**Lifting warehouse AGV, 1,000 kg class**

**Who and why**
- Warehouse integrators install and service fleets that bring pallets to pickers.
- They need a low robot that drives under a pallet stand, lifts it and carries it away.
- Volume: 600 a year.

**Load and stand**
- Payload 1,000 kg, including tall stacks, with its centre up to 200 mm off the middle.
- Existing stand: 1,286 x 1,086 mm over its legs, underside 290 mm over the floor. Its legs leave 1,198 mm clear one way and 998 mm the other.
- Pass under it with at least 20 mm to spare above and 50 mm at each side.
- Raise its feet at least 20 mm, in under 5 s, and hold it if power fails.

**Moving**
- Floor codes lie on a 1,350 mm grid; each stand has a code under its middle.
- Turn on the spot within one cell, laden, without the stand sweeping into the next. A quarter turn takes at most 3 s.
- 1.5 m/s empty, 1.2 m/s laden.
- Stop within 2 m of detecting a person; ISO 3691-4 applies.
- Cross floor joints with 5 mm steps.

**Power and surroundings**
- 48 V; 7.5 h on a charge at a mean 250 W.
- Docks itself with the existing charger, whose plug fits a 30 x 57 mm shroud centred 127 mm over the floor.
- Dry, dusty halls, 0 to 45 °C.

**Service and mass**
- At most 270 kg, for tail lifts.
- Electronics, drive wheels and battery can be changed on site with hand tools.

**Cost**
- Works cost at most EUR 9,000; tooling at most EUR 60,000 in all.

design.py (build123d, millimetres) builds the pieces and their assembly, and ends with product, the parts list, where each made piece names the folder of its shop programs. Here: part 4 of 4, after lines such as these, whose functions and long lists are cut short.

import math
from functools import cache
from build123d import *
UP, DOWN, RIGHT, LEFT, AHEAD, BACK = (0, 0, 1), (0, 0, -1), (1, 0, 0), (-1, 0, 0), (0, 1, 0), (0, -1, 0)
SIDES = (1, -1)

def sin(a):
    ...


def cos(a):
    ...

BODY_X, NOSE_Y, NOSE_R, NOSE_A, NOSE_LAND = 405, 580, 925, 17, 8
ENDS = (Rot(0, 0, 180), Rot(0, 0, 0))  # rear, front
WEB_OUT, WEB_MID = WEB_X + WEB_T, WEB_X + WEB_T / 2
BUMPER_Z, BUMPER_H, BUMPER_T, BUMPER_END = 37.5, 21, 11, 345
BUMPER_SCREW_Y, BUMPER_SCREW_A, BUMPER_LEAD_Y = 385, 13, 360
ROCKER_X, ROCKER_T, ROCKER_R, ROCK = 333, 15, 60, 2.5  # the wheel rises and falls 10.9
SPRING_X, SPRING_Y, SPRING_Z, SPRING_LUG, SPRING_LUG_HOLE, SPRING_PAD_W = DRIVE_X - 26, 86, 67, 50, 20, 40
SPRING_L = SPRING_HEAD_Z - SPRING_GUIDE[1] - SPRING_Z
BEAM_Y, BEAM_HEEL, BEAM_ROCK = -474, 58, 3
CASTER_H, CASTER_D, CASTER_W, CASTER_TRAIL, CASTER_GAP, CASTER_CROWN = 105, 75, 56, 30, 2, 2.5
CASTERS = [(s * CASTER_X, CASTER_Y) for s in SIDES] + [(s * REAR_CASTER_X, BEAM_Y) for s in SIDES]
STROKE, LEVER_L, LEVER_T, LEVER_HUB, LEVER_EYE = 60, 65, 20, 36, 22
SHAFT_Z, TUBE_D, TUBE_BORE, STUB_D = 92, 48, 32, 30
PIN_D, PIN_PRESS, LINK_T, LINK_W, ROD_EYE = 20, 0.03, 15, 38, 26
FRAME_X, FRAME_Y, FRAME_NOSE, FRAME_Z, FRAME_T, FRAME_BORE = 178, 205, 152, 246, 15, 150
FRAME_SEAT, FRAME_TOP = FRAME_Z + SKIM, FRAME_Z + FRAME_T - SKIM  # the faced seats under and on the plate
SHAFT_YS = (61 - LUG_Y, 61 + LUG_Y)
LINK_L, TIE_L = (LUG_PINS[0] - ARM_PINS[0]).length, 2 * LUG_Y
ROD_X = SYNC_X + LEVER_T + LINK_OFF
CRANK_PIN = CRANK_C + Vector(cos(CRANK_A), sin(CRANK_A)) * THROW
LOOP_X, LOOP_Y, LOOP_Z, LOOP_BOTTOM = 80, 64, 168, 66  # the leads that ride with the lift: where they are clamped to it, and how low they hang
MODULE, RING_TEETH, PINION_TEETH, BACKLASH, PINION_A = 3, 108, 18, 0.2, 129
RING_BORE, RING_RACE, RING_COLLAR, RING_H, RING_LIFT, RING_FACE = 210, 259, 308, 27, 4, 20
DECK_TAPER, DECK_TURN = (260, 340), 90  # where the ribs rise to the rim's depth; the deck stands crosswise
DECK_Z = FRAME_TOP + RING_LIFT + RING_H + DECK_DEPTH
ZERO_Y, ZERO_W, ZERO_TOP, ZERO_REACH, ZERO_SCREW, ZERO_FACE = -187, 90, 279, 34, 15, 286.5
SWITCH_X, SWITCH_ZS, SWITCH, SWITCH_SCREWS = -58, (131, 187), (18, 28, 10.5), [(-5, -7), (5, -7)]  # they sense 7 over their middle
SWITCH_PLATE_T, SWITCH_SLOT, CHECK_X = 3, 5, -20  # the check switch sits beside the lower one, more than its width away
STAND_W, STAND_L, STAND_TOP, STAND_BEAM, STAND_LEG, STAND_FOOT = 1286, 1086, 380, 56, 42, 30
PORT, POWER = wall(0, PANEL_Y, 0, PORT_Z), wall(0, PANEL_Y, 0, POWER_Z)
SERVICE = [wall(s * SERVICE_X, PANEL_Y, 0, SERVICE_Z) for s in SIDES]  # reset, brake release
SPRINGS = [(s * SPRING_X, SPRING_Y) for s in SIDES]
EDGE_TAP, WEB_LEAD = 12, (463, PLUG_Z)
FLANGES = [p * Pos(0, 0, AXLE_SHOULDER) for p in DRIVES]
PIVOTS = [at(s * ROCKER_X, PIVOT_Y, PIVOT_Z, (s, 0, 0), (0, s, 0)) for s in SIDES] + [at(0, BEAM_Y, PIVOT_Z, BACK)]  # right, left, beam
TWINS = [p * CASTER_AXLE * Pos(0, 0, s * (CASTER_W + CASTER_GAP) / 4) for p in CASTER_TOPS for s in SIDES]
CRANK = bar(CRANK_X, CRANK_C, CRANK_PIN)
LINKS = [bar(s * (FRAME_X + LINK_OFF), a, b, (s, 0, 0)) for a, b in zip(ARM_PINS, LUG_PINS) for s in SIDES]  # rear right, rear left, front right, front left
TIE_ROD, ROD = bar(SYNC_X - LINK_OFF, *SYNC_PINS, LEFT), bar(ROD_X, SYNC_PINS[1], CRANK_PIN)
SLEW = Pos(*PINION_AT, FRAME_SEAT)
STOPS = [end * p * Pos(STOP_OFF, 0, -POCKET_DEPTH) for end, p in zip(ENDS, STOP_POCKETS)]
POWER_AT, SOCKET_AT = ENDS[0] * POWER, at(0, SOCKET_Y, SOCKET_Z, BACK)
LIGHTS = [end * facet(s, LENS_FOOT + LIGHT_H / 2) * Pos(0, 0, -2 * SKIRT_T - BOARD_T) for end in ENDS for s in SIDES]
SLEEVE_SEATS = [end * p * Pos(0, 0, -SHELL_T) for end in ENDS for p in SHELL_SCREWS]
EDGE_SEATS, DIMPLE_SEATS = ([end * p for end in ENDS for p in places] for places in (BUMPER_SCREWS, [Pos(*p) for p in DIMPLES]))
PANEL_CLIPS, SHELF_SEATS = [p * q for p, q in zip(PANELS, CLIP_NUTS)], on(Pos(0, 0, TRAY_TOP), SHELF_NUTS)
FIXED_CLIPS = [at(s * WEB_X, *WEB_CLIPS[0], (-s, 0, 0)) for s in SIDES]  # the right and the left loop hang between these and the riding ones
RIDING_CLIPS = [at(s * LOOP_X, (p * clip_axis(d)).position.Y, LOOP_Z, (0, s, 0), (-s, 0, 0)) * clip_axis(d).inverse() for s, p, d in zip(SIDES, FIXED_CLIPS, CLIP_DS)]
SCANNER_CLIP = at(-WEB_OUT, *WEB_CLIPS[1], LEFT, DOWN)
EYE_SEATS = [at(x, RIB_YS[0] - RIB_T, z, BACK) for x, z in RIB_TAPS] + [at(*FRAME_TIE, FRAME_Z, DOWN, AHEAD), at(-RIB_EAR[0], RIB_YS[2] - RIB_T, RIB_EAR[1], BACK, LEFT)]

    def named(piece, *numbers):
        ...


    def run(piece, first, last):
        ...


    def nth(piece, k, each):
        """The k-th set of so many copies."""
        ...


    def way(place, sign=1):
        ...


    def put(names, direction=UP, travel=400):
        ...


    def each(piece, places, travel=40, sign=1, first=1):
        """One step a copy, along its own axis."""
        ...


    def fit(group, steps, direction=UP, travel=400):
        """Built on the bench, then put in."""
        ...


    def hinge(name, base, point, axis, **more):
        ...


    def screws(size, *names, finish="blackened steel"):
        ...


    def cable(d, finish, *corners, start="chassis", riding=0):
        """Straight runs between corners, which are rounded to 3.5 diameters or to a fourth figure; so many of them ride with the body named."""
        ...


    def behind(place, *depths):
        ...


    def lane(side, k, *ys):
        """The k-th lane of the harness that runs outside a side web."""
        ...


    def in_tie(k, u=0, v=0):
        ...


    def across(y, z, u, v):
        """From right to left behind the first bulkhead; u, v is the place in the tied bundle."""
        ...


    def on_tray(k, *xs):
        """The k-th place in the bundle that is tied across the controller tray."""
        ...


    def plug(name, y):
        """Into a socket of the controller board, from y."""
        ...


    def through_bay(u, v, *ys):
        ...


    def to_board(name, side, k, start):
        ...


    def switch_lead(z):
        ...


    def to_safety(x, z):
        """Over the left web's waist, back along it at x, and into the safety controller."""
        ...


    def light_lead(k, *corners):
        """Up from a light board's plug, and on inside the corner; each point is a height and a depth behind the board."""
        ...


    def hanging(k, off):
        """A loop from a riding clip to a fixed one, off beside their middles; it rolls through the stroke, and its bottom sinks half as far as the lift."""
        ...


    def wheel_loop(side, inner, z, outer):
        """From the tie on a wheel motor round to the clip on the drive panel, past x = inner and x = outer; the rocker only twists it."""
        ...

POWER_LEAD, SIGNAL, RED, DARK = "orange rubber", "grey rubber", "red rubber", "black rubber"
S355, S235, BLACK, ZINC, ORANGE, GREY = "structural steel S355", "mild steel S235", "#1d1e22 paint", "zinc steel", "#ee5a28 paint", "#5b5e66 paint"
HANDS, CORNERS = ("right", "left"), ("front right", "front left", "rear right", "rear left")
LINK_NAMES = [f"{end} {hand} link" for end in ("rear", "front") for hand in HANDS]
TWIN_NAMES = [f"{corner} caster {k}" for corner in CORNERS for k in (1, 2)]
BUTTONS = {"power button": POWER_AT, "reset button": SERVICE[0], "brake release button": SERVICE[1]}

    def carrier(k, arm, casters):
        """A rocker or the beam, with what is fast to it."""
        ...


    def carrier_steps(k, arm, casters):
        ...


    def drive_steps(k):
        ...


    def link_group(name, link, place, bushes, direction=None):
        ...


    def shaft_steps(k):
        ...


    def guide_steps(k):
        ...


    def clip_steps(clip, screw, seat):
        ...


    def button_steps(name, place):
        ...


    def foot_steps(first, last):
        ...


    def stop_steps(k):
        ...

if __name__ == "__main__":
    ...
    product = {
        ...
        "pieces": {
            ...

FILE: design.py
            **screws("ISO7380 M5x12", "Zero bracket screw, thread lock", "Plate screw, thread lock", finish=ZINC),
            **screws("ISO7380 M8x20", "Pinion screw, thread lock"), **screws("ISO7380 M10x20", "Stop screw, thread lock"), **screws("ISO7380 M10x25", "Axle screw, thread lock"),
            **screws("ISO10642 M4x10", "Edge screw, thread lock"), **screws("ISO10642 M5x16", "Short shaft screw"), **screws("ISO10642 M8x40", "Deck screw"),
            **screws("ISO4026 M6x10", "Pin set screw"), **screws("ISO4762 M6x16", "Turntable motor screw"), **screws("ISO4762 M8x16", "Caster screw", "Wheel screw"),
            **screws("ISO4762 M8x25", "Guide screw"), **screws("ISO4762 M8x30", "Gearbox screw", "Slewing screw"),
            **screws("ISO4762 M10x25", "Lift gearbox screw", "Crank screw"), **screws("ISO4762 M10x70", "Seat screw"), **screws("ISO4762 M12x35", "Post screw, thread lock"),
        },
        "bodies": {
            "chassis": ["Base plate-1"],
            **{f"{hand} rocker": carrier(k, f"Rocker arm-{k}", [k]) + [f"{n}-{k}" for n in ("Spring lug", "Caster gusset", "Wheel gearbox", "Wheel servo motor", "Motor tie")] + nth("Gearbox screw", k, 8) for k, hand in enumerate(HANDS, 1)},
            **{f"{hand} wheel": [f"{n}-{k}" for n in ("Wheel output shaft", "Wheel key", "Wheel flange", "Axle washer", "Axle screw, thread lock", "Drive wheel", "Tyre", "Hub cap")]
               + nth("Wheel screw", k, 6) + nth("Hub cap screw, thread lock", k, 2) for k, hand in enumerate(HANDS, 1)},
            "caster beam": carrier(3, "Caster beam-1", [3, 4]),
            **{f"{corner} swivel": [f"Caster fork-{k}"] for k, corner in enumerate(CORNERS, 1)},
            **{name: [f"Caster wheel-{k}"] for k, name in enumerate(TWIN_NAMES, 1)},
            "lift crank": ["Lift output flange-1", "Crank-1", *run("Crank screw", 1, 5), "Link pin-10", "Link circlip-10", "Spherical bearing inner-1"],
            "connecting rod": ["Connecting rod-1", "Spherical bearing outer-1", "Link bush-11"],
            "rear lift shaft": ["Lift tube-1", *run("Lift lever", 1, 3), *named("Shaft bush", 1, 2), *named("Link pin", 1, 2, 9), *named("Link circlip", 1, 2, 9)],
            "front lift shaft": ["Lift tube-2", *run("Lift lever", 4, 7), *named("Shaft bush", 3, 4), *named("Link pin", 3, 4), "Lever pin-1", *named("Link circlip", 3, 4, 11)],
            "tie rod": ["Tie rod-1", *named("Link bush", 9, 10)],
            **{name: [f"Lift link-{k}", *nth("Link bush", k, 2)] for k, name in enumerate(LINK_NAMES, 1)},
            "lift frame": ["Lift plate-1", *run("Lift lug", 1, 4), "Apron-1", *run("Link pin", 5, 8), *run("Link circlip", 5, 8), *run("Guide post", 1, 2), *run("Post washer", 1, 2), *run("Stop washer", 1, 2), *run("Post screw, thread lock", 1, 2), *run("Stop screw, thread lock", 1, 2),
                           "Turntable gearbox-1", "Turntable servo motor-1", *run("Turntable motor screw", 1, 4), *run("Dowel", 1, 2), "Slewing bearing inner ring-1", *run("Slewing screw", 1, 8),
                           "Zero bracket-1", "Zero proximity switch-1", *run("Zero switch nut", 1, 2), *run("Zero bracket screw, thread lock", 1, 2), "Camera bridge-1", "Code camera-2", *run("Camera screw, thread lock", 3, 4), *run("Bridge screw, thread lock", 1, 2),
                           *run("Cable hanger", 1, 2), "Large clip-2", "Large clip liner-2", "Small clip-2", "Small clip liner-2", *run("Clip screw", 3, 4), "Bundle tie-3", "Tie screw-3"],
            "pinion": ["Turntable output shaft-1", "Pinion key-1", "Pinion-1", "Pinion washer-1", "Pinion screw, thread lock-1"],
            "deck": ["Slewing bearing gear ring-1", "Deck-1", *run("Deck screw", 1, 8), *run("Deck pad", 1, 4), "Zero target screw-1",
                     "Pallet stand-1", "Pallet-1"],  # they ride on the deck for the upper 30 mm only, and below that stand on the floor
            **{name: [f"{name.capitalize()}-1"] for name in BUTTONS}, "rear stop": ["Emergency stop head-1"], "front stop": ["Emergency stop head-2"],
        },
        "joins": [
            # MAG fillet welds
            *[[n, "Base plate-1", "weld"] for n in [*run("Side web", 1, 2), *run("Bulkhead", 1, 5), *run("Outrigger", 1, 2), *run("Seat pad", 1, 2), *run("Spring pad", 1, 2), "Beam pad-1", "Socket upright-1", "Battery floor-1", "Lift pad-1", *run("Skirt", 1, 2), *run("Wheel arch", 1, 2)]],
            *[[rib, web, "weld"] for rib in run("Bulkhead", 1, 5) for web in run("Side web", 1, 2)],
            *[[n, f"Side web-{k}", "weld"] for k in (1, 2) for n in [f"Outrigger-{k}", *nth("Shaft rest", k, 2), f"Seat pad-{k}", f"Seat gusset-{k}"]],
            *[[f"{pad}-{k}", f"{rib}-{k}", "weld"] for k in (1, 2) for pad, rib in (("Spring pad", "Outrigger"), ("Seat pad", "Seat gusset"))], ["Socket upright-1", "Beam pad-1", "weld"],
            *[[pad, rib, "weld"] for pad, ribs in (("Beam pad-1", [1]), ("Battery floor-1", [1, 2]), ("Lift pad-1", [4, 5])) for rib in named("Bulkhead", *ribs)],
            *[[n, f"Skirt-{k}", "weld"] for k in (1, 2) for n in [*nth("Shell tab", k, 4), *run("Wheel arch", 1, 2)]],
            *[[f"{n}-{k}", f"Rocker arm-{k}", "weld"] for k in (1, 2) for n in ("Pivot boss", "Caster plate", "Caster gusset", "Spring lug")],
            *[[f"Caster gusset-{k}", f"Caster plate-{k}", "weld"] for k in (1, 2)],
            *[[n, "Caster beam-1", "weld"] for n in ("Pivot boss-3", "Caster plate-3", "Caster plate-4")],
            *[[lever, f"Lift tube-{k}", "weld"] for k in (1, 2) for lever in nth("Lift lever", k, 3)], ["Lift lever-7", "Lift tube-2", "weld"],
            *[[n, "Lift plate-1", "weld"] for n in [*run("Lift lug", 1, 4), "Apron-1", *run("Cable hanger", 1, 2)]],
            # Wrapped bushes are sold oversize for their H7 seats, and are drawn as pressed in
            *[[bush, f"Pivot boss-{k}", "press"] for k in (1, 2, 3) for bush in nth("Pivot bush", k, 2)],
            *[[bush, f"Lift tube-{k}", "press"] for k in (1, 2) for bush in nth("Shaft bush", k, 2)],
            *[[bush, link, "press"] for k, link in enumerate([*run("Lift link", 1, 4), "Tie rod-1"], 1) for bush in nth("Link bush", k, 2)],
            ["Link bush-11", "Connecting rod-1", "press"], ["Spherical bearing outer-1", "Connecting rod-1", "press"],
            *[[f"Guide bearing outer-{k}", f"Guide block-{k}", "press"] for k in (1, 2)],
            *[[f"Link pin-{k}", n, "press"] for k, n in enumerate([*named("Lift lever", 1, 2, 4, 5), *run("Lift lug", 1, 4), "Lift lever-3", "Crank-1"], 1)],
            ["Lever pin-1", "Lift lever-7", "press"], *[[n, "Lift plate-1", "press"] for n in run("Dowel", 1, 2)],
            *[[n, pad, "press"] for k, pad in enumerate([*run("Seat pad", 1, 2), "Beam pad-1"], 1) for n in nth("Seat dowel", k, 2)],
            *[[nut, f"{sheet}-{k}", "press"] for sheet, n, count in (("Skirt", "Skirt nut", 5), ("Drive panel", "Panel nut", 4)) for k in (1, 2) for nut in nth(n, k, count)],
            *[[f"Panel nut-{8 + k}", f"Drive panel-{k}", "press"] for k in (1, 2)], *[[n, "Controller tray-1", "press"] for n in run("Tray nut", 1, 7) + run("Standoff", 1, 4)],
            *[[f"Motor tie-{k}", f"Wheel servo motor-{k}", "tie"] for k in (1, 2)], *[[f"Safety edge-{k}", f"Edge rail-{k}", "snap"] for k in (1, 2)],
            *[[n, f"Side web-{k}", "tie"] for k, hand in enumerate(("Right", "Left"), 1) for n in run(f"{hand} harness tie", 1, 2)],
            *[[f"Link circlip-{k}", n, "snap"] for k, n in enumerate([*run("Link pin", 1, 10), "Lever pin-1"], 1)],
            *[[f"Pivot circlip-{k}", f"Pivot pin-{k}", "snap"] for k in (1, 2, 3)], *[[f"Guide circlip-{k}", f"Guide block-{k}", "snap"] for k in (1, 2)], ["Grommet-1", "Scanner bay-1", "snap"],
            *[[n, "Deck-1", "glue"] for n in run("Deck pad", 1, 4)], *[[n, "Battery plate-1", "glue"] for n in run("Battery pad", 1, 2)], *[[n, "Beam pad-1", "glue"] for n in run("Beam buffer", 1, 2)],
            ["Charging funnel-1", "Rear shell-1", "glue"], ["Stop pocket-1", "Rear shell-1", "glue"], ["Stop pocket-2", "Front shell-1", "glue"],
            *[["Pallet stand-1", n, "rests"] for n in run("Deck pad", 1, 4)], ["Pallet-1", "Pallet stand-1", "rests"],
        ],
        "joints": [
            *[hinge(f"{hand} rocker", "chassis", p.position, RIGHT, range=[-ROCK, ROCK], holds_by="load") for hand, p in zip(HANDS, PIVOTS)],
            *[hinge(f"{hand} wheel", f"{hand} rocker", p.position, LEFT) for hand, p in zip(HANDS, FLANGES)],
            hinge("caster beam", "chassis", PIVOTS[2].position, AHEAD, range=[-BEAM_ROCK, BEAM_ROCK], holds_by="load"),
            *[hinge(f"{corner} swivel", base, (x, y, CASTER_H - 15), UP) for corner, base, (x, y) in zip(CORNERS, ("right rocker", "left rocker", "caster beam", "caster beam"), CASTERS)],
            *[hinge(name, f"{CORNERS[k // 2]} swivel", p.position, LEFT) for k, (name, p) in enumerate(zip(TWIN_NAMES, TWINS))],
            hinge("lift crank", "chassis", CRANK.position, RIGHT),
            hinge("connecting rod", "lift crank", (ROD_X + LINK_T / 2, CRANK_PIN.X, CRANK_PIN.Y), RIGHT),  # its spherical bearing also tilts
            *[hinge(f"{end} lift shaft", "chassis", (0, y, SHAFT_Z), RIGHT) for end, y in zip(("rear", "front"), SHAFT_YS)],
            hinge("tie rod", "rear lift shaft", (TIE_ROD * Pos(0, 0, LINK_T / 2)).position, RIGHT),
            *[hinge(name, f"{name.split()[0]} lift shaft", (p * Pos(0, 0, LINK_T / 2)).position, RIGHT) for name, p in zip(LINK_NAMES, LINKS)],
            {"name": "lift", "type": "slide", "on": "chassis", "moves": "lift frame", "at": [0, 0, FRAME_Z], "axis": list(UP), "range": [-STROKE, 0]},
            hinge("turntable", "lift frame", (0, 0, FRAME_TOP + RING_H / 2), UP, moves="deck"),
            hinge("pinion", "lift frame", SLEW.position, UP),
            *[{"name": name, "type": "slide", "on": "chassis", "moves": name, "at": list(p.position), "axis": way(p, -1), "range": [0, 2]} for name, p in BUTTONS.items()],
            *[{"name": f"{end} stop", "type": "slide", "on": "chassis", "moves": f"{end} stop", "at": list(p.position), "axis": way(p, -1), "range": [0, 4]} for end, p in zip(("rear", "front"), STOPS)],
        ],
        "loops": [
            {"between": ["connecting rod", "front lift shaft"], "at": list((ROD * Pos(0, 0, LINK_T / 2)).position), "axis": list(RIGHT)},
            {"between": ["tie rod", "front lift shaft"], "at": list((TIE_ROD * Pos(TIE_L, 0, LINK_T / 2)).position), "axis": list(RIGHT)},
            *[{"between": [name, "lift frame"], "at": list((p * Pos(LINK_L, 0, LINK_T / 2)).position), "axis": list(RIGHT)} for name, p in zip(LINK_NAMES, LINKS)],
        ],
        "couples": [{"follows": "pinion", "drive": "turntable", "ratio": -RING_TEETH / PINION_TEETH, "between": ["Pinion-1", "Slewing bearing gear ring-1"]}],  # it is the pinion that drives
        "stops": [
            *[{"joint": f"{hand} rocker", "at": ROCK, "between": [f"Rocker arm-{k}", f"Outrigger-{k}"]} for k, hand in enumerate(HANDS, 1)],
            *[{"joint": f"{hand} rocker", "at": -ROCK, "between": [f"Spring lug-{k}", f"Spring guide-{k}"]} for k, hand in enumerate(HANDS, 1)],
            *[{"joint": "caster beam", "at": s * BEAM_ROCK, "between": ["Caster beam-1", "Beam pad-1"]} for s in SIDES],
        ],
        "springs": [{"copy": f"Wheel spring-{k}", "from": [f"{hand} rocker", [x, y, SPRING_Z]], "to": ["chassis", [x, y, SPRING_Z + SPRING_L]]} for k, (hand, (x, y)) in enumerate(zip(HANDS, SPRINGS), 1)],
        "bends": [[n, "Caster beam-1"] for n in run("Beam buffer", 1, 2)],
        "drives": [
            *[{"joint": f"{hand} wheel", "by": [f"Wheel servo motor-{k}", f"Wheel output shaft-{k}"], "rated": 43, "peak": 110, "speed": 860, "brake": True} for k, hand in enumerate(HANDS, 1)],
            # The motor turns the crank, with 600 N m, 900 at peak and 1,280 from its brake; given as force and speed at mid-stroke
            {"joint": "lift", "by": ["Lift servo motor-1", "Lift output flange-1"], "rated": 17000, "peak": 25000, "speed": 24, "brake": True},
            {"joint": "turntable", "by": ["Turntable servo motor-1", "Turntable output shaft-1"], "rated": 270, "peak": 540, "speed": 75, "brake": True},
        ],
        "tools": [{"on": "Deck-1", "at": [0, 0, DECK_Z], "payload_kg": 1000}],
        "rolls": {"along": list(AHEAD), "wheels": [[f"{hand} wheel", f"Tyre-{k}"] for k, hand in enumerate(HANDS, 1)] + [[name, f"Caster wheel-{k}"] for k, name in enumerate(TWIN_NAMES, 1)]},
        # Rails
        #   48 V battery, 100 A peak: pack -> fuse block; the pack's plugs, behind the rear shell, are the service disconnect
        #   48 V charging, 40 A fuse: socket -> charge contactor -> fuse block; the BMS closes it only once the socket's pilots report the dock, so the contacts are dead otherwise
        #   48 V drives, 80 A fuse: fuse block -> two-pole contactor -> 10 mm2 cores -> right and left two-axis driver, which precharge themselves; the left one's chopper feeds the brake resistor
        #   48 V controls, 10 A fuse: fuse block -> DC converter, which the power switch turns on; no stop cuts this rail
        #   24 V, 6 A: DC converter -> safety controller (scanner, contactor coil, brake release) and controller board (computer, radio, cameras, lights, speaker, switches)
        # Motors, each with a power and brake cable and an encoder cable; the drivers feed the brakes
        #   right driver: right wheel and turntable; left driver: left wheel and lift
        # Inputs
        #   safety controller: both stop buttons, both safety edges, scanner, reset button, brake release switch, the wheels' encoder echoes, and lift low on two channels
        #   lift low: the lower proximity switch (normally open) and the check switch (normally closed), each fed by its own test output; the lift counts as lowered only while
        #     the first is on and the second off, and as raised otherwise; both alike for 1 s, or a missing test pulse, stops the robot until it is mended
        #   controller board: lift high and deck zero switches, the safety controller's state, CAN to BMS, drivers, computer and safety controller, which reports lift low
        #   computer: the scanner's warning field and measurements by Ethernet, upper and lower code camera, WiFi client
        # Stops, all by the safety controller's own lead to the drivers
        #   scanner fields, switched by wheel speed and lift: as wide as the stand and 1.9 m long at full speed (1.5 m/s empty, 1.2 laden); under 0.3 m/s, lowered, narrower
        #     than the stand's legs, to drive under it or up to a wall; inside the legs' circle while it spins or turns the deck
        #   warning field: the computer slows down; protective field: the motors brake at 0.7 m/s2 lowered and 0.45 raised (SS1), in 1.6 m from full speed either way,
        #     then STO and the brakes hold it; it drives on by itself once the field is clear
        #   stop button: the same ramp, then STO and the contactor drop, until the reset button is pressed
        #   edge, with the lift lowered or at up to 0.06 m/s: no ramp; within 30 ms the drivers' second stop input brakes with peak torque and the brakes close,
        #     then STO and the contactor drop, until reset
        #   edge, with the lift raised and any faster: the same ramp as for the stop button, so that a tall load doesn't pitch, then STO and the contactor drop, until reset
        #   safely limited speed, watched on the encoder echoes: 0.06 m/s astern, when docking, and wherever the field is cut short at a wall, since only an edge guards these moves;
        #     laden and on a dusty floor it stands within 6.5 of the edge's 8 mm (2 to trip, 1.8 to react, 2.5 to brake); any faster, and it is stopped as by an edge
        #   astern: blocked while the lift counts as raised, since the stand reaches out past the rear edge
        #   brake release switch: with STO on and the lift left braked, it opens both wheel brakes, so that the robot can be pushed away
        # Each lead ends in a keyed plug or a lug, and those of the shells' buttons have slack for sliding the shell off; the slack and the small plugs aren't drawn
        "cables": [
            # Battery, charger and contactors
            cable(8, RED, (120, -400.5, 177), (120, -435, 177), (300, -435, 177), (300, -363, 177), (249, -363, 177)),
            cable(8, DARK, (100, -400.5, 170), (100, -446, 170), (290, -446, 152), (290, -363, 152), (249, -363, 152)),
            cable(8, RED, (249, -332, 177), (316, -332, 177), (316, -361, 111), (271, -361, 111)),
            cable(8, DARK, (249, -317, 152), (302, -317, 152), (302, -319, 88), (271, -319, 88)),
            cable(6, RED, (12, -519, 146), (120, -524, 146), (250, -505, 146), (328, -436, 128), (328, -436, 70)),
            cable(6, DARK, (12, -519, 122), (50, -519, 122), (120, -528, 138), (250, -505, 138), (288, -436, 124), (288, -436, 70)),
            cable(6, RED, (328, -414, 70), (328, -414, 164), (240, -404, 186), (240, -371, 184)),
            cable(6, DARK, (288, -414, 70), (288, -414, 128), (230, -400, 166), (230, -371, 166)),
            cable(4, SIGNAL, (-12, -519, 136), (-60, -519, 136), (-60, -503, 175), (-95, -440, 175), (-95, -400.5, 175)),
            cable(4, DARK, (90, -400.5, 180), (90, -456, 180), (280, -460, 140), (308, -466, 56), (308, -447, 56)),
            *[cable(7, finish, (264, -369, z), (264, -402, z), (355, -402, z), (355, -355, z)) for finish, z in ((RED, 104), (DARK, 90))],
            *[cable(7, finish, (x, -369, z), (x, y, z), *across(y, z, u, -4), (-262, y, z), (-296, -388, z), (-355, -388, z), (-355, -355, z)) for finish, x, y, z, u in ((RED, 246, -413, 104, -3.5), (DARK, 237, -421, 90, 3.5))],
            cable(5, DARK, (-355, -355, 70), (-355, -385, 70), (-322, -385, 40), (-322, -403, 40)),
            # Controls' supply and stop circuit
            cable(6, DARK, (228, -371, 150), (228, -413, 150), *across(-413, 120, -4.5, 3.2), (-228, -413, 120), (-228, -371, 120)),
            cable(4, DARK, *behind(POWER_AT, 36, 58), (-244, -398, 186), (-244, -398, 80), (-244, -371, 80)),
            cable(4, DARK, (-236, -371, 104), (-236, -392, 104), (-236, -392, 150), (-236, -371, 150)),
            cable(5, DARK, (-221, -309, 110), (-221, -286, 110), (-221, -286, 197), *to_board("supply", -1, 2, -240)),
            cable(4, DARK, (226, -369, 114), (226, -420, 114), *across(-420, 128, 1, 6), (-226, -420, 160), (-226, -371, 160)),

            cable(5, "yellow rubber", *behind(STOPS[0], 33, 52), (-258, -400, 154), (-258, -371, 154)),
            cable(5, "yellow rubber", *behind(STOPS[1], 33, 56), *on_tray(5, 250, -WEB_OUT - 13), *lane(-1, 5, FRAME_Y, -240), (-250, -284, 186), (-250, -309, 186)),
            cable(4, DARK, (-BODY_X, -BUMPER_LEAD_Y, BUMPER_Z), (-386, -BUMPER_LEAD_Y, BUMPER_Z), (-386, -396, 170), (-278, -396, 182), (-278, -371, 182)),
            cable(4, DARK, (-BODY_X, BUMPER_LEAD_Y, BUMPER_Z), (-384, BUMPER_LEAD_Y, BUMPER_Z), (-384, BUMPER_LEAD_Y, 196), (-262, 215, 183), *lane(-1, 9, 196, -240), (-260, -284, 180), (-260, -309, 180)),
            cable(6, "yellow rubber", (-31, 506, 166), *through_bay(3.3, -2, 506, 450), (-222.5, 310, 163), (-222.5, 268, 163), (-240, 200, 176), (-240, -240, 176), (-240, -284, 166), (-240, -309, 166)),
            cable(4, DARK, *behind(SERVICE[0], 36, 82), *behind(SERVICE[1] * Pos(-8, 0, 0), 82, 36)),
            cable(4, DARK, *behind(SERVICE[1], 36, 56), *through_bay(0, 3.5, 500, 450), (-222.5, 310, 168), (-222.5, 268, 168), (-246, 232, 190), *lane(-1, 8, 196, -270), (-235, -284, 188), (-235, -309, 188)),
            cable(5, SIGNAL, (-228, -309, 178), (-228, -284, 178), *to_board("safety", -1, 3, -250)),
            # Both stop inputs, STO, brake release and encoder echoes, from the safety controller to the left driver and on to the right one; CAN and the drivers' logic supply
            cable(6, "yellow rubber", (-270, -371, 166), (-270, -398, 166), (-355, -398, 120), (-355, -355, 120)),
            cable(6, SIGNAL, (355, -355, 132), (355, -426, 140), *across(-426, 140, 5, 2.5), (-355, -426, 140), (-355, -355, 132)),
            cable(5, SIGNAL, (355, -355, 120), (355, -378, 120), (380, -378, 210), (250, -340, 210), *to_board("drivers", 1, 2, -270)),
            cable(4, SIGNAL, (-122, -400.5, 175), (-122, -432, 175), (-235, -432, 199), (-228, -300, 204), *to_board("battery", -1, 6, -230)),
            # Wheel motors
            *[cable(9, POWER_LEAD, (s * 271.5, -198, 148), (s * 271.5, -190, 148), *wheel_loop(s, 256, 144.5, 350), (s * 362, -200, 160), start=f"{hand} rocker", riding=4) for s, hand in zip(SIDES, HANDS)],
            *[cable(6, "green rubber", (s * 280.5, -247, 146), (s * 303, -247, 146), (s * 303, -206, 146), *wheel_loop(s, 264, 143, 342.5), (s * 344, -200, 160), start=f"{hand} rocker", riding=5) for s, hand in zip(SIDES, HANDS)],
            # Lift motor
            cable(9, POWER_LEAD, (-150, 361, 158), (-150, 285, 158), (-222, 215, 168), (-222, -200, 168), (-275, -280, 204), (-362, -322, 204), (-362, -322, 169)),
            cable(6, "green rubber", (-186, 363, 156), (-186, 280, 156), (-231, 225, 168), (-231, -190, 168), (-280, -312, 200), (-344, -329, 200), (-344, -329, 169)),
            # Turntable motor
            cable(8, POWER_LEAD, (17, 101, 189), (17, 61, 195), (LOOP_X, 61, 205), *hanging(0, -3), (195, 61, 168), (226, 20, 168), (226, -200, 168), (275, -280, 204), (362, -322, 204), (362, -322, 169), start="lift frame", riding=3),
            cable(6, "green rubber", (53, 105, 189), (53, 95, 189), (LOOP_X, 68, 202), *hanging(0, 4), (195, 68, 172), (236, 22, 172), (236, -190, 172), (280, -312, 200), (344, -329, 200), (344, -329, 169), start="lift frame", riding=3),
            # Switches
            cable(4, SIGNAL, (0, ZERO_Y, 234.5), (0, ZERO_Y, 214), in_tie(2) - Vector(0, 30), in_tie(2) + Vector(0, 30), (-LOOP_X, 68.5, 232), *hanging(1, 3), (-197.5, 68.5, 183), *to_board("deck zero", -1, 0, 110), start="lift frame", riding=5),
            cable(4, SIGNAL, *switch_lead(SWITCH_ZS[1]), (-190, -224, 208), *to_board("lift high", -1, 4, -224)),
            # Lift low: two leads, each straight to its own input of the safety controller
            cable(4, "yellow rubber", *switch_lead(SWITCH_ZS[0]), (-160, -224, 152), *to_safety(-222, 152)),
            cable(4, "yellow rubber", *[(x, -214, z) for x, z in ((CHECK_X, SWITCH_ZS[0] - SWITCH[1] / 2), (CHECK_X, 100), (-85, 100))], (-170, -224, 146), *to_safety(-227, 146)),
            # Cameras, scanner, computer and radio
            cable(6, "blue rubber", (-22, 0, 238), (-50, 0, 238), (-LOOP_X, 63.5, 212), *hanging(1, -2), (-197.5, 63.5, 205), (-242, 110, 205), *lane(-1, 11, 150, 345), (-193, 345, 196), start="lift frame", riding=3),
            cable(6, "blue rubber", (0, 22, 125), (0, in_tie(3).Y, 125), (0, *tuple(in_tie(3))[1:]), (-130, *tuple(in_tie(3))[1:]), (-180, 100, 104), (-256, 100, 104), (-256, 100, 190), *lane(-1, 10, 150, 370), (-193, 370, 192)),
            cable(6, "blue rubber", (-31, 516, 176), *through_bay(-3.3, -2, 516, 455), (-258, 395, 196), (-193, 395, 196)),
            cable(5, SIGNAL, (-80, 439, 199), (-80, 458, 199), *plug("computer", 458)),
            cable(5, "blue rubber", (-96, 439, 204), (-96, 468, 204), (130, 468, 199), (130, 445, 196)),
            # Lights and speaker
            cable(3, DARK, *light_lead(0, (82, 3), (82, 45), (196, 45)), (-228, -400, 206), *to_board("rear left light", -1, 7, -270)),
            cable(3, DARK, *light_lead(1, (196, 14)), (228, -400, 200), *to_board("rear right light", 1, 3, -240)),
            *[cable(3, DARK, *light_lead(k, (124, 5)), (s * 300, WEB_LEAD[0] + 8, 146), (s * 290, *WEB_LEAD), *plug(f"front {hand} light", WEB_LEAD[0])) for k, s, hand in zip((2, 3), SIDES, HANDS)],
            cable(4, DARK, (256, 185.5, 40), (248, 200, 40), (248, 200, 192), *on_tray(1, 248, plug("speaker", 0)[1][0]), plug("speaker", 0)[1]),
        ],
        "carries": [{"on": run("Deck pad", 1, 4), "newtons": 9810}],
        "order": [
            {"group": "chassis", "steps": [
                put("Base plate-1"), put(run("Side web", 1, 2)), put(run("Bulkhead", 1, 5)), put(run("Outrigger", 1, 2)), put([*run("Seat pad", 1, 2), *run("Spring pad", 1, 2), "Beam pad-1", "Battery floor-1", "Lift pad-1"]),
                put([*run("Seat gusset", 1, 2), *run("Shaft rest", 1, 4), "Socket upright-1"]),
                put("Skirt-1", BACK), put("Skirt-2", AHEAD), put("Wheel arch-1", LEFT, 40), put("Wheel arch-2", RIGHT, 40), put(run("Shell tab", 1, 8))]},
            # The plated clinch nuts are squeezed in with a yoke press, once the chassis is stress relieved
            put("@chassis"), *each("Skirt nut", EDGE_SEATS, 10, -1), put(run("Seat dowel", 1, 6), UP, 30), put(run("Beam buffer", 1, 2)),
            put(run("Lens", 1, 2) + run("Mirrored lens", 1, 2)), put(run("Light board", 1, 4)), *[put(nth(n, k, 2), way(p, -1), 20) for k, p in enumerate(LIGHTS, 1) for n in ("Light washer", "Light screw")],
            *[step for k, side in ((1, RIGHT), (2, LEFT)) for step in (*fit(f"guide {k}", guide_steps(k)), put(nth("Guide screw", k, 4), side, 40))],
            *clip_steps("Large clip-1", "Clip screw-1", FIXED_CLIPS[0]), *clip_steps("Small clip-1", "Clip screw-2", FIXED_CLIPS[1]), *clip_steps("Small clip-3", "Clip screw-5", SCANNER_CLIP), *clip_steps("Bundle tie-4", "Tie screw-4", EYE_SEATS[3]),
            *fit("lower camera", [put("Camera stool-1"), put("Code camera-1", UP, 60), put(run("Camera screw, thread lock", 1, 2), DOWN, 20)]), *foot_steps(1, 2),
            *fit("lift switches", [put("Switch plate-1"), put([*run("Lift proximity switch", 1, 2), "Lift check switch-1"], AHEAD, 30), put(run("Switch screw", 1, 6), BACK, 20)]), put(run("Bulkhead screw, thread lock", 1, 2), AHEAD, 20),
            *fit("lift unit", [put(["Lift gearbox-1", "Lift servo motor-1", "Lift output flange-1"]), *fit("crank", [put("Crank-1"), put("Link pin-10", LEFT, 60)], RIGHT, 40), put(run("Crank screw", 1, 5), RIGHT, 50)]),
            put(run("Lift gearbox screw", 1, 6)),
            # The linkage hangs from a hoist by its plate; its shafts land in their rests, and the plate on the posts
            *fit("linkage", [
                *fit("front shaft", shaft_steps(2), DOWN, 150), *link_group("tie rod", "Tie rod-1", TIE_ROD, (9, 10), UP), put("Lever pin-1", LEFT, 100),
                *fit("rear shaft", [*shaft_steps(1), put("Link pin-9", RIGHT, 47)], RIGHT, 40), put("Link circlip-9", LEFT, 20),
                *fit("lift frame", [
                    put("Lift plate-1"), put([*run("Lift lug", 1, 4), "Apron-1", *run("Cable hanger", 1, 2)], DOWN, 80), put(named("Link pin", 5, 7), LEFT, 60), put(named("Link pin", 6, 8), RIGHT, 60), put(run("Dowel", 1, 2), UP, 30),
                    *clip_steps("Large clip-2", "Clip screw-3", RIDING_CLIPS[0]), *clip_steps("Small clip-2", "Clip screw-4", RIDING_CLIPS[1]), *clip_steps("Bundle tie-3", "Tie screw-3", EYE_SEATS[2]),
                    put(["Turntable gearbox-1", "Turntable servo motor-1", "Turntable output shaft-1"], DOWN, 160), put(run("Turntable motor screw", 1, 4), UP, 40), put("Pinion key-1", (-cos(PINION_A), -sin(PINION_A), 0), 8)]),
                *[step for k, (name, p) in enumerate(zip(LINK_NAMES, LINKS), 1) for step in link_group(name, f"Lift link-{k}", p, (2 * k - 1, 2 * k))],
                put(named("Link circlip", 1, 3, 5, 7), RIGHT, 20), put(named("Link circlip", 2, 4, 6, 8), LEFT, 20)]),
            put(run("Short shaft", 1, 2), RIGHT, 50), put(run("Short shaft", 3, 4), LEFT, 50), put(run("Short shaft screw", 1, 8), RIGHT, 30), put(run("Short shaft screw", 9, 16), LEFT, 30),
            put(run("Post washer", 1, 2), UP, 20), put(run("Post screw, thread lock", 1, 2), UP, 60),
            *fit("connecting rod", [put("Connecting rod-1"), put("Link bush-11", LEFT, 30), put(["Spherical bearing outer-1", "Spherical bearing inner-1"], LEFT, 30)], RIGHT, 25), put(named("Link circlip", 10, 11), RIGHT, 15),
            put(["Slewing bearing inner ring-1", "Slewing bearing gear ring-1"], UP, 60), put(run("Slewing screw", 1, 8), UP, 60),
            put("Pinion-1", UP, 60), put("Pinion washer-1", UP, 30), put("Pinion screw, thread lock-1", UP, 50),
            *fit("upper camera", [put("Camera bridge-1"), put("Code camera-2", DOWN, 40), put(run("Camera screw, thread lock", 3, 4), UP, 30)], UP, 100), put(run("Bridge screw, thread lock", 1, 2), UP, 60),
            *fit("zero switch", [put("Zero proximity switch-1"), put("Zero switch nut-1", UP, 30), put("Zero bracket-1", UP, 60), put("Zero switch nut-2", UP, 20)], UP, 100), put(run("Zero bracket screw, thread lock", 1, 2), BACK, 20),
            put(["Contactor-1", "Fuse block-1"], RIGHT, 40), put(["DC converter-1", "Safety controller-1"], LEFT, 40), put(run("Power screw", 1, 4), RIGHT, 70), put(run("Power screw", 5, 8), LEFT, 80),
            *[step for k, side, back in ((1, RIGHT, LEFT), (2, LEFT, RIGHT)) for step in fit(f"drive panel {k}", [
                put(f"Drive panel-{k}"), put([*nth("Panel nut", k, 4), f"Panel nut-{8 + k}"], back, 10), put(f"Servo driver-{k}", side, 50), put(nth("Driver screw, thread lock", k, 4), side, 50),
                *clip_steps(f"Large clip-{2 + k}", f"Panel clip screw-{k}", PANEL_CLIPS[k - 1])])],
            *foot_steps(3, 6), put(run("Bundle tie", 1, 2)), put(run("Tie screw", 1, 2), BACK, 60),
            *[step for k, hand in enumerate(HANDS, 1) for step in fit(f"{hand} rocker", carrier_steps(k, f"Rocker arm-{k}", [k]) + drive_steps(k))],
            *fit("caster beam", carrier_steps(3, "Caster beam-1", [3, 4])), put(run("Seat screw", 1, 12)),
            # With the wheels hanging on their stops, the screws' threads start before they squeeze the springs
            *[put(run(n, 1, 2)) for n in ("Wheel spring", "Spring guide", "Spring screw, thread lock")],
            *fit("controller tray", [put("Controller tray-1"), put(run("Tray nut", 1, 7) + run("Standoff", 1, 4), DOWN, 20), put(["Navigation computer-1", "WiFi client-1"], UP, 60), put(run("Unit screw", 1, 4), UP, 60),
                                     put("Controller board-1", UP, 60), put(run("Board screw", 1, 4), UP, 60), put(run("Bundle tie", 5, 7), UP, 30), put(run("Tray tie screw", 1, 3), UP, 30)]), put(run("Plate screw, thread lock", 1, 3)),
            *fit("scanner", [put("Scanner bay-1"), put("Grommet-1", LEFT, 40), put("Laser scanner-1", AHEAD, 100), put(run("Scanner screw", 1, 2), UP, 30)]), put(run("Bulkhead screw, thread lock", 3, 4), AHEAD, 30),
            put("Charging socket-1", BACK, 60), put(run("Socket screw", 1, 2), BACK, 40), put(["Speaker-1", "Charge contactor-1", "Brake resistor-1"]), put(run("Floor screw", 1, 6)),
            put("Edge rail-1", BACK, 300), put("Edge rail-2", AHEAD, 300), *each("Edge screw, thread lock", EDGE_SEATS, 20), put("Safety edge-1", BACK, 300), put("Safety edge-2", AHEAD, 300),
            {"put": run("Right harness tie", 1, 2) + run("Left harness tie", 1, 2) + run("Motor tie", 1, 2), "in_place": "tied"},
            put("Battery-1"), *fit("battery plate", [put("Battery plate-1"), put(run("Battery pad", 1, 2), DOWN, 20)]), put(run("Plate screw, thread lock", 4, 6)),
            *fit("deck", [put("Deck-1"), put(run("Deck pad", 1, 4), UP, 20), put("Zero target screw-1", DOWN, 20)], UP, 60), put(run("Deck screw", 1, 8), UP, 60),
            # The shells slide on and off under the deck; their screws have a dry nylon locking patch, and are tightened to 1.5 N m
            *fit("rear shell", [put("Rear shell-1"), put("Charging funnel-1", way(ENDS[0] * PORT, -1), 60), *stop_steps(1), *button_steps("Power", POWER_AT)], BACK, 650),
            *fit("front shell", [put("Front shell-1"), *stop_steps(2), *button_steps("Reset", SERVICE[0]), *button_steps("Brake release", SERVICE[1])], AHEAD, 650),
            *[step for n in ("Shell sleeve", "Shell side washer", "Shell side screw") for step in each(n, SLEEVE_SEATS, 20)], put(run("Shell washer", 1, 4), UP, 30), put(run("Shell top screw", 1, 4), UP, 30),
            put("Pallet stand-1"), put("Pallet-1", UP, 60),
        ],
        "show": [
            {"light": True, "seconds": 0.3},
            {"move": {"roll": 700}, "seconds": 1.4},
            {"move": {"turntable": -DECK_TURN}, "seconds": 1.2},
            {"move": {"turntable": 0}, "seconds": 1},
            {"move": {"lift": -STAND_FOOT}, "seconds": 1.2},
            {"move": {"lift": 0}, "seconds": 1.2},
        ],
        "spec": {"grams": 240000, "volts": 48, "watts": 250, "run_hours": 7.5, "celsius": [0, 45]},
    }
